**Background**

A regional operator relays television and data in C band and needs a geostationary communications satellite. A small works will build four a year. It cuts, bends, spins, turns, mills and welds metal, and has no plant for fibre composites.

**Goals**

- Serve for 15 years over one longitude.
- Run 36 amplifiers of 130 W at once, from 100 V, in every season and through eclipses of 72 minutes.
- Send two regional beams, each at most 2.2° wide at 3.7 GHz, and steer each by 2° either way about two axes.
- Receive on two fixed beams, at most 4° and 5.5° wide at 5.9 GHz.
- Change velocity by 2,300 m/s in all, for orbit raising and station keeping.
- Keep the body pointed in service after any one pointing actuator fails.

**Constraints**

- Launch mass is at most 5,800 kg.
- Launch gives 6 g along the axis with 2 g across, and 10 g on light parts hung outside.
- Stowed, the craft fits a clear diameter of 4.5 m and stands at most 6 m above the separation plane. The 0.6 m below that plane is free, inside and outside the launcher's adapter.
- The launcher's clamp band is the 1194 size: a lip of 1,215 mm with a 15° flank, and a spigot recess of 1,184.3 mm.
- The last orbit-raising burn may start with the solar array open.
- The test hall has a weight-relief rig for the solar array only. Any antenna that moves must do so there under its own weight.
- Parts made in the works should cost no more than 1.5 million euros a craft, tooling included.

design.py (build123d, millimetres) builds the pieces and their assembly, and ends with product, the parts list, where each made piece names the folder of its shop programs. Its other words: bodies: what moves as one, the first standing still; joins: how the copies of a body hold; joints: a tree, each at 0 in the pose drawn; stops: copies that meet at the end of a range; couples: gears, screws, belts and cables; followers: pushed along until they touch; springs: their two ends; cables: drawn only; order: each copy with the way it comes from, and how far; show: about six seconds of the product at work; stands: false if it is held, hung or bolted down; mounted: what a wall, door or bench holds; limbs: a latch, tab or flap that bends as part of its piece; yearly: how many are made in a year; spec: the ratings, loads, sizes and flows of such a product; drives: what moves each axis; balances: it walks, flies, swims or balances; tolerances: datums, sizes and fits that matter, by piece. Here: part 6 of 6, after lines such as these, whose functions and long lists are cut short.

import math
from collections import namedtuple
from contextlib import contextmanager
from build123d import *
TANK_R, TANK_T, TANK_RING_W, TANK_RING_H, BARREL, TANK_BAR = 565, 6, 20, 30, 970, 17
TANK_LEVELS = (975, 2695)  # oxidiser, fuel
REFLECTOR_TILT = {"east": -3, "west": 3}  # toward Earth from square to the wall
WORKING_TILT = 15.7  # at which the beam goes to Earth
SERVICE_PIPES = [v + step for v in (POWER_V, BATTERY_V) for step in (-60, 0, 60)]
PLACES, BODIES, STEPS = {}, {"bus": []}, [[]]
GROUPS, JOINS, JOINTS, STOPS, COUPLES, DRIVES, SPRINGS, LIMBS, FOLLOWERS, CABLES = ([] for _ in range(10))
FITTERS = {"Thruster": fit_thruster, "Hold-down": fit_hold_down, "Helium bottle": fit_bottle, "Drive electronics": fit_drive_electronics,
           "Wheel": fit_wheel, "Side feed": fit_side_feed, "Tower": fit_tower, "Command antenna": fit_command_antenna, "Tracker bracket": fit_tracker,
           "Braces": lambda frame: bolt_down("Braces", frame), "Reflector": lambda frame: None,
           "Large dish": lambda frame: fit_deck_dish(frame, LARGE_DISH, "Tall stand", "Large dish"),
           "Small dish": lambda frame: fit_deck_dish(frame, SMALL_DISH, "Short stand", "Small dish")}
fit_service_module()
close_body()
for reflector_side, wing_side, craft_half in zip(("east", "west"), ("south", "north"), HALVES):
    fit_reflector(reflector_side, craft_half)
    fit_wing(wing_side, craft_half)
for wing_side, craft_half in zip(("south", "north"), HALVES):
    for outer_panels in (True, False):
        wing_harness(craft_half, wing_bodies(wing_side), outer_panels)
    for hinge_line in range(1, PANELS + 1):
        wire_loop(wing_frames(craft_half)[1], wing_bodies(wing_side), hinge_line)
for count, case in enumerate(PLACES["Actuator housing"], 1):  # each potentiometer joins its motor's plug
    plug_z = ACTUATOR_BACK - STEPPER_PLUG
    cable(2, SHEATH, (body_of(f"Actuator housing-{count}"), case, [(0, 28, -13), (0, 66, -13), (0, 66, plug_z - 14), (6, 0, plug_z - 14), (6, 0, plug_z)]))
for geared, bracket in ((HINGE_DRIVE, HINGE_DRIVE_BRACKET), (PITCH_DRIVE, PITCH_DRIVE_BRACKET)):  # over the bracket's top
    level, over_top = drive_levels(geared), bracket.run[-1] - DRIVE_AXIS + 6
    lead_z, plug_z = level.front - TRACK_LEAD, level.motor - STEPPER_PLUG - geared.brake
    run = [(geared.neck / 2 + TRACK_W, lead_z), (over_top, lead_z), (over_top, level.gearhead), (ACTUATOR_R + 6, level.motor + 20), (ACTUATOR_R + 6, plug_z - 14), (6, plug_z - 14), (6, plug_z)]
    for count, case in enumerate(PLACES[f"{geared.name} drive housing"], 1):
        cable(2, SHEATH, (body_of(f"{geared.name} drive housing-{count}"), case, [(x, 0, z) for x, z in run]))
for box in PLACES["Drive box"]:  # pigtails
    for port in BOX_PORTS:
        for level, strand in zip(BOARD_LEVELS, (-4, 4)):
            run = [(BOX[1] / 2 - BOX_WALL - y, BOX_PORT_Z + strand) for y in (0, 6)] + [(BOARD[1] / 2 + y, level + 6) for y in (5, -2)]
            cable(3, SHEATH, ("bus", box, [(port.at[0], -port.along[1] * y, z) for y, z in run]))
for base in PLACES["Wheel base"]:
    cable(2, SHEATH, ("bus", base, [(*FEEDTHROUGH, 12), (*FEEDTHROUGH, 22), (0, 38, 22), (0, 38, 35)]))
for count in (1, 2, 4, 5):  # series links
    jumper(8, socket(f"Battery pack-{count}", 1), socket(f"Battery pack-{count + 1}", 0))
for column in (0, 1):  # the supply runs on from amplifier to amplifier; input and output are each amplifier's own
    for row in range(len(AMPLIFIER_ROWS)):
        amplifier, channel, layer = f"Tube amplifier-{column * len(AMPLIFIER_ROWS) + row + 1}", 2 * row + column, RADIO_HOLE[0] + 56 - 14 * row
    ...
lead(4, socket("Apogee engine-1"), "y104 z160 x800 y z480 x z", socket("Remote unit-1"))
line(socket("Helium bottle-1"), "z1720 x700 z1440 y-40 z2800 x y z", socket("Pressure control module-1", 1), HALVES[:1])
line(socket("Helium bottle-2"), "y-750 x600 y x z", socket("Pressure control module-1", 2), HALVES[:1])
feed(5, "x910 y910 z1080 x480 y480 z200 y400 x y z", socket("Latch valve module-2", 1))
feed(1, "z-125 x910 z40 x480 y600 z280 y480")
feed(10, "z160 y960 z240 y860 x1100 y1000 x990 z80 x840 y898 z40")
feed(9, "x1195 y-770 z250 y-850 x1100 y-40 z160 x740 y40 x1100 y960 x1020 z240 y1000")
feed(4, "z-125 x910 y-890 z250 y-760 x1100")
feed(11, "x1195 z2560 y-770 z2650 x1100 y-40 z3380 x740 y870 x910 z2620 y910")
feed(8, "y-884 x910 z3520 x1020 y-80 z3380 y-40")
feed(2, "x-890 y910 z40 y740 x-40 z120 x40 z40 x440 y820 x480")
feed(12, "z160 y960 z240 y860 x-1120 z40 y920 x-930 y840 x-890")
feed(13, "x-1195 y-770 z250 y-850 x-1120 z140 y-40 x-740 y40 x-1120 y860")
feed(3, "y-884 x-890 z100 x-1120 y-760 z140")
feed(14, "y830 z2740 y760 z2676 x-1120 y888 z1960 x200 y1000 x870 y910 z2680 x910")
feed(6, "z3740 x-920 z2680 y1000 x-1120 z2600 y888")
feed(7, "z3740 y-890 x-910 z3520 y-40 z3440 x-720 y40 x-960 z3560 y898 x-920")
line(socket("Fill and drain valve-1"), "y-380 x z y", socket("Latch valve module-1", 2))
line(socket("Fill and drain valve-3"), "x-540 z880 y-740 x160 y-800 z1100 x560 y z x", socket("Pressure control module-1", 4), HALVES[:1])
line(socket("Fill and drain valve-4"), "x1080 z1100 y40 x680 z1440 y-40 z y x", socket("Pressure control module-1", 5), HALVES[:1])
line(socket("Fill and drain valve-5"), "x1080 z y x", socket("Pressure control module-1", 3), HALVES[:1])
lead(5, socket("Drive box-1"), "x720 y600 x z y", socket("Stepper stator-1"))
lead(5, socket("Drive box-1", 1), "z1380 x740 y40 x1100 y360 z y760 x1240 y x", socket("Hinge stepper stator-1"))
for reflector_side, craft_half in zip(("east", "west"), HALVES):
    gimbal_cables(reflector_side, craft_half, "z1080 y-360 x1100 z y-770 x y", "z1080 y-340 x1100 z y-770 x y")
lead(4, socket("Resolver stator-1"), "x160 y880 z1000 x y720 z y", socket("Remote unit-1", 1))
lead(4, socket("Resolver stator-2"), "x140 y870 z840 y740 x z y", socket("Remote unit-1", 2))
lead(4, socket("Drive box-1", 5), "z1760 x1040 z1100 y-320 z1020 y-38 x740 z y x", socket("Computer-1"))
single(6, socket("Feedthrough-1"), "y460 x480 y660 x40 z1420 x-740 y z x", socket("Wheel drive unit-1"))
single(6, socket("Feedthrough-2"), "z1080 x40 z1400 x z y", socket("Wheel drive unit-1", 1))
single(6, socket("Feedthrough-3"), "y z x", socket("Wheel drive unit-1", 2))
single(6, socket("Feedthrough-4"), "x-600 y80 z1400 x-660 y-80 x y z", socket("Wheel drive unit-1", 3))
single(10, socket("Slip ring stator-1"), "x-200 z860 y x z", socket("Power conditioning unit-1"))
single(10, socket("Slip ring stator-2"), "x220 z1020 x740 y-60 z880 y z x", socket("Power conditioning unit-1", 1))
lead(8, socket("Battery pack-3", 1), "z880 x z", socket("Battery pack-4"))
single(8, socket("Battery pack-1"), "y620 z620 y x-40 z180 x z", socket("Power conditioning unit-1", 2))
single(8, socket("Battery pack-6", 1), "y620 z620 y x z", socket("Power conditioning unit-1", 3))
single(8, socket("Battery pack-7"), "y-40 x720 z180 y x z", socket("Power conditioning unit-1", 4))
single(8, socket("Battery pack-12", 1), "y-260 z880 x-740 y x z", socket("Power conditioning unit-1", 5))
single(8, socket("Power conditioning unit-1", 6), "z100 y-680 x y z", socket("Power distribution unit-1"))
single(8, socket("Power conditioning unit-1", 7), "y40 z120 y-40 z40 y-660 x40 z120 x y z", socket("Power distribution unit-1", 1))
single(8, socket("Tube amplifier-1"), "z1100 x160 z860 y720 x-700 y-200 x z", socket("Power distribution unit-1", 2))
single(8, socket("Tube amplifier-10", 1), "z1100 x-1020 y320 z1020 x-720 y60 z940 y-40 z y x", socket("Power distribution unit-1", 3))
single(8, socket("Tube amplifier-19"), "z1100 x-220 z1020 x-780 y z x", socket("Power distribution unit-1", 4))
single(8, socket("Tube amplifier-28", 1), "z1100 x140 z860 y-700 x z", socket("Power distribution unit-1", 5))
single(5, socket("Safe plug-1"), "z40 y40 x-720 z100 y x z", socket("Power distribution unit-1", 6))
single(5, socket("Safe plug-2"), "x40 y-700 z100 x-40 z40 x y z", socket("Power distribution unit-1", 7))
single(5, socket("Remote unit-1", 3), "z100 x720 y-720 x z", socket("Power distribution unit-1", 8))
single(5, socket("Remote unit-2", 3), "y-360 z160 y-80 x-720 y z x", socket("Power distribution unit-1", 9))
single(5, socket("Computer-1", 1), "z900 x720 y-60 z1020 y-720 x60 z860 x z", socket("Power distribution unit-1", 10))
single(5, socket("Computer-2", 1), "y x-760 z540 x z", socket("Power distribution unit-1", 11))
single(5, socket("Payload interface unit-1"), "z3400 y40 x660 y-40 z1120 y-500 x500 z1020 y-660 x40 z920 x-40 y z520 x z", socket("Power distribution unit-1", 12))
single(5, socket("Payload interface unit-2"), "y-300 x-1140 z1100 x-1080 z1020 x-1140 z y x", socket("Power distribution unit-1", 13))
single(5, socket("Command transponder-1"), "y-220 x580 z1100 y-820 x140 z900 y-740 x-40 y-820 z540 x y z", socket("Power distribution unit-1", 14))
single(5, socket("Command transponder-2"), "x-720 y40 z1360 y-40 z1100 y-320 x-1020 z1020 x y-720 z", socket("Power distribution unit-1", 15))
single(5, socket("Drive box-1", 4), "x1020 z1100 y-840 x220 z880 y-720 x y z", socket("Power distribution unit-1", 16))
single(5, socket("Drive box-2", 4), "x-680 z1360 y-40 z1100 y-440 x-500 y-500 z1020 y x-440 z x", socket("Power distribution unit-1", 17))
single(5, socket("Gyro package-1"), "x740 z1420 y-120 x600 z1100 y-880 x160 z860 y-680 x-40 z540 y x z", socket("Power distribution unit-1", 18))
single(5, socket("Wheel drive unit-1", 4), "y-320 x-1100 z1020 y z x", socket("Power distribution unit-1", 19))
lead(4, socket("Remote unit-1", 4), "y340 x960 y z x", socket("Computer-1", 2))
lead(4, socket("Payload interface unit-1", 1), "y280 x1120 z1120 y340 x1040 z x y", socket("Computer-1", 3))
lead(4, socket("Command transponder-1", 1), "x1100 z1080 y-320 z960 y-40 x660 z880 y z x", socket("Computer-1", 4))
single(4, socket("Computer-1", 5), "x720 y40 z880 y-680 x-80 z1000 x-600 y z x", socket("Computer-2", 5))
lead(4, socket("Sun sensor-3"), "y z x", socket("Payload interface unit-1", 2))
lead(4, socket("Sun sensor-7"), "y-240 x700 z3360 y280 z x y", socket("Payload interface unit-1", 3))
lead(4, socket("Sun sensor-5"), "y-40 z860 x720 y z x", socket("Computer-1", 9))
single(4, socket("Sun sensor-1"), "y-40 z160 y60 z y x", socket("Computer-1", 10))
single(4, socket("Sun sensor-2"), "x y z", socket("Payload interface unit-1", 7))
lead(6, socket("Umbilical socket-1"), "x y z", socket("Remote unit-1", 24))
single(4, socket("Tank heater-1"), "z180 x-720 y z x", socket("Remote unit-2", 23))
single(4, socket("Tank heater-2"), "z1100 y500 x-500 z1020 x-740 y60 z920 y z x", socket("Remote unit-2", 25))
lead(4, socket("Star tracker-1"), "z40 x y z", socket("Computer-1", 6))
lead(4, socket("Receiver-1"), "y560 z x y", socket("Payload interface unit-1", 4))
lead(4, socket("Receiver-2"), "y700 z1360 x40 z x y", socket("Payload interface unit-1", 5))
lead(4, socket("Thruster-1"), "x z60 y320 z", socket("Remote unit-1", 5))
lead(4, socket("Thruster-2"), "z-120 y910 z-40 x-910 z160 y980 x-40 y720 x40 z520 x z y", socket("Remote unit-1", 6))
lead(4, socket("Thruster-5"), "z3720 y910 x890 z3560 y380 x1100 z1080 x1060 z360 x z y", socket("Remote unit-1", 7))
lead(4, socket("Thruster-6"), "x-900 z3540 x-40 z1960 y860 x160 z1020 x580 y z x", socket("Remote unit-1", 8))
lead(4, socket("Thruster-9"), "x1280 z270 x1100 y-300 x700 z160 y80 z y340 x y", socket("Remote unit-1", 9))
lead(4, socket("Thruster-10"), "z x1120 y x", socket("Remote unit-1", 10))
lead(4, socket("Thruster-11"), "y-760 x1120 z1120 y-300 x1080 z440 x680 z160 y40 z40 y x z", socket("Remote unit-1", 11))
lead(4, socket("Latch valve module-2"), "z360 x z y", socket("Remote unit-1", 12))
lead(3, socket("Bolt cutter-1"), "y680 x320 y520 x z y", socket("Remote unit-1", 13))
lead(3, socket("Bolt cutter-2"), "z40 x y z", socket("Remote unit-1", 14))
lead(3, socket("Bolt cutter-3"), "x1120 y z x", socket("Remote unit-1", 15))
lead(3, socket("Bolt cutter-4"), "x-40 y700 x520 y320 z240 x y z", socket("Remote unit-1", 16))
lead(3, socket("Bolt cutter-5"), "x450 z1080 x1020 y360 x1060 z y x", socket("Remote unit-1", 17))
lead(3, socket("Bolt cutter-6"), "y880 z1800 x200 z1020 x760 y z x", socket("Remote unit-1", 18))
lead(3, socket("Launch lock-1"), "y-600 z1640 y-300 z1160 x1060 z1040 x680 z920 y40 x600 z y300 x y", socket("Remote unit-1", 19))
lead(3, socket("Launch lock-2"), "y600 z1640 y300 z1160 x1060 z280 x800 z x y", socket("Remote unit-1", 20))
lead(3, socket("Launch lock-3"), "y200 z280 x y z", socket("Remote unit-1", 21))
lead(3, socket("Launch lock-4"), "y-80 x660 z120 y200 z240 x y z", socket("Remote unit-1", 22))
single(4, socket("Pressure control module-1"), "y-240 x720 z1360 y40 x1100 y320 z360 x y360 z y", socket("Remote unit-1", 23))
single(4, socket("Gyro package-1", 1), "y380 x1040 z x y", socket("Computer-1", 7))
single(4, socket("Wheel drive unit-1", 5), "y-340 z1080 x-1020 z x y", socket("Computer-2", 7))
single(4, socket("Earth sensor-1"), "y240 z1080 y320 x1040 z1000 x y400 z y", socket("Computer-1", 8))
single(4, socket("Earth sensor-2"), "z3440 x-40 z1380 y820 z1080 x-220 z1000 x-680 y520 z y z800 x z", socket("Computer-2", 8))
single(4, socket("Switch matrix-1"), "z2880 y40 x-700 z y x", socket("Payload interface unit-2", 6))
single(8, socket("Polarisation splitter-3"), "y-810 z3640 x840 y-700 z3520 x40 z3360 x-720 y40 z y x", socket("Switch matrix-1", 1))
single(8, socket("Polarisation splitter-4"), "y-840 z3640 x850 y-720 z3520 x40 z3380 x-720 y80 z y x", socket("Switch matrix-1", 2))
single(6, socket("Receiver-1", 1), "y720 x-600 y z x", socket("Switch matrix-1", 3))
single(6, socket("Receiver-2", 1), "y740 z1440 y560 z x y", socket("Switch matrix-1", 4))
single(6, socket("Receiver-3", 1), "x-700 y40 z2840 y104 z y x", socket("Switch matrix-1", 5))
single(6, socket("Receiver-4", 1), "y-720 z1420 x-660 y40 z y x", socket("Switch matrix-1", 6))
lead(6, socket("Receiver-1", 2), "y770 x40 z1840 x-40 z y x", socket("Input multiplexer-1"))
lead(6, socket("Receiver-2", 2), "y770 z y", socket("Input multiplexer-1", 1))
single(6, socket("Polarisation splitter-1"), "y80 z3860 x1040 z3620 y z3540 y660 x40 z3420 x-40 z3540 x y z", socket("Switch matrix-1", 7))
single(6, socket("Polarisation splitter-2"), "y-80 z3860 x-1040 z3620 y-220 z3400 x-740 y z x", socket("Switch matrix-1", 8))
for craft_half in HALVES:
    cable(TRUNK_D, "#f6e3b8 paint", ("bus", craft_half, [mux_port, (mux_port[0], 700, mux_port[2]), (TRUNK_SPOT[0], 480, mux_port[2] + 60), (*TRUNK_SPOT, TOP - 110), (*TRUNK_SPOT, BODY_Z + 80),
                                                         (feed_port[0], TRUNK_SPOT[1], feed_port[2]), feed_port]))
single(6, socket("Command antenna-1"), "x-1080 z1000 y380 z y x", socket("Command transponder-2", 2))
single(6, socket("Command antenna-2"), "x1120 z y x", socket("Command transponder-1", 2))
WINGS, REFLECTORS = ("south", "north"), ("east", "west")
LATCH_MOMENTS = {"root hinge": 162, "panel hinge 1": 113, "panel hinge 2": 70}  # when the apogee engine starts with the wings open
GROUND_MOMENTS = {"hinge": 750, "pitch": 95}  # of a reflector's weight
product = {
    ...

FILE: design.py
    # 100 V bus, 80 A: both wings, each through its slip ring at 40 A, and two batteries of 54 cells (67.5 V, 100 Ah) feed the power conditioning unit.
    #   It feeds the distribution unit, whose fuses feed four columns of nine amplifiers at 12 A a column. The safe plugs cut the drives and pyrotechnics.
    # The wings carry all 36 amplifiers, the 28 V rail and the batteries' charging in every season for 15 years.
    # 28 V rail, 25 A, from the distribution unit: computers, remote units, payload interfaces, transponders, gyros, wheel drive, heaters and both drive boxes.
    # 5 V rail, 0.5 A, on each drive board: controller, line interface and potentiometers.
    # Eight steppers, 0.5 A a phase, one at a time: L293D channels of 0.6 A on ports 1 to 4 of the drive boxes (wing, hinge, pitch, roll), a board for each set of windings.
    #   In orbit their detent holds them; under a reflector's weight one board keeps the hinge's windings on, and the other the pitch's.
    #   Each hinge motor's brake opens only while the board that drives the motor feeds one of the brake's two coils, 0.2 A through a further channel.
    #   The board cuts that current when the potentiometer leaves the step count.
    #   Each potentiometer returns in its motor's cable; resolvers go to the remote units.
    # Four wheel motors, 4 A, with their Hall sensors: the wheel drive unit's four channels, through the feedthroughs.
    # Valves, 27 V 0.6 A, and pyrotechnics, 5 A for 10 ms: the remote units. Sun sensors: payload interfaces and computers. Star trackers, Earth sensors and gyros: computers.
    "cables": CABLES,
    "order": GROUPS + STEPS[0],
    # Matched sets: the cover's dowel holes are reamed on its housing, centred by a mandrel in the bearing seat; the fitted bolts' seats are reamed through their leaf.
    "tolerances": {"together": [["Drive cover", "Drive housing"], *[[leaf, seat] for leaf in ("Inner leaf", "Outer leaf") for seat in ("Yoke plug", "Root bracket")]]},
    "show": [
        {"move": {**{f"{s} root hinge": 80 for s in WINGS}, **{f"{s} reflector hinge": 85 for s in REFLECTORS}}, "seconds": 1.5},
        {"move": {**{f"{s} root hinge": 0 for s in WINGS}, **{f"{s} reflector hinge": WORKING_TILT - REFLECTOR_TILT[s] for s in REFLECTORS}}, "seconds": 2.5},
        {"move": {"south wing drive": 180, "north wing drive": -180, **{f"wheel {k + 1}": 720 for k in range(4)},
                  **{f"{s} reflector {axis}": 2 for s in REFLECTORS for axis in ("pitch", "roll")}}, "seconds": 2.5, "steady": True}],
    "balances": True, "stands": False, "mounted": ["Separation ring-1"],  # it flies; on the ground and on the launcher this ring holds it
    "spec": {"grams": 2100000, "volts": 100,  # dry mass, an estimate; 3,100 kg of propellant is filled before launch
             "hot": {f"Tank heater-{k + 1}": 30 for k in range(len(TANK_LEVELS))},
             "loads": [*[{"joint": f"{s} {hinge}", "newton_metres": moment} for s in WINGS for hinge, moment in LATCH_MOMENTS.items()],
                       *[{"joint": f"{s} reflector {axis}", "newton_metres": moment} for s in REFLECTORS for axis, moment in GROUND_MOMENTS.items()],
                       *[{"in": f"Tank barrel-{k + 1}", "bar": TANK_BAR} for k in range(len(TANK_LEVELS))]]},
}
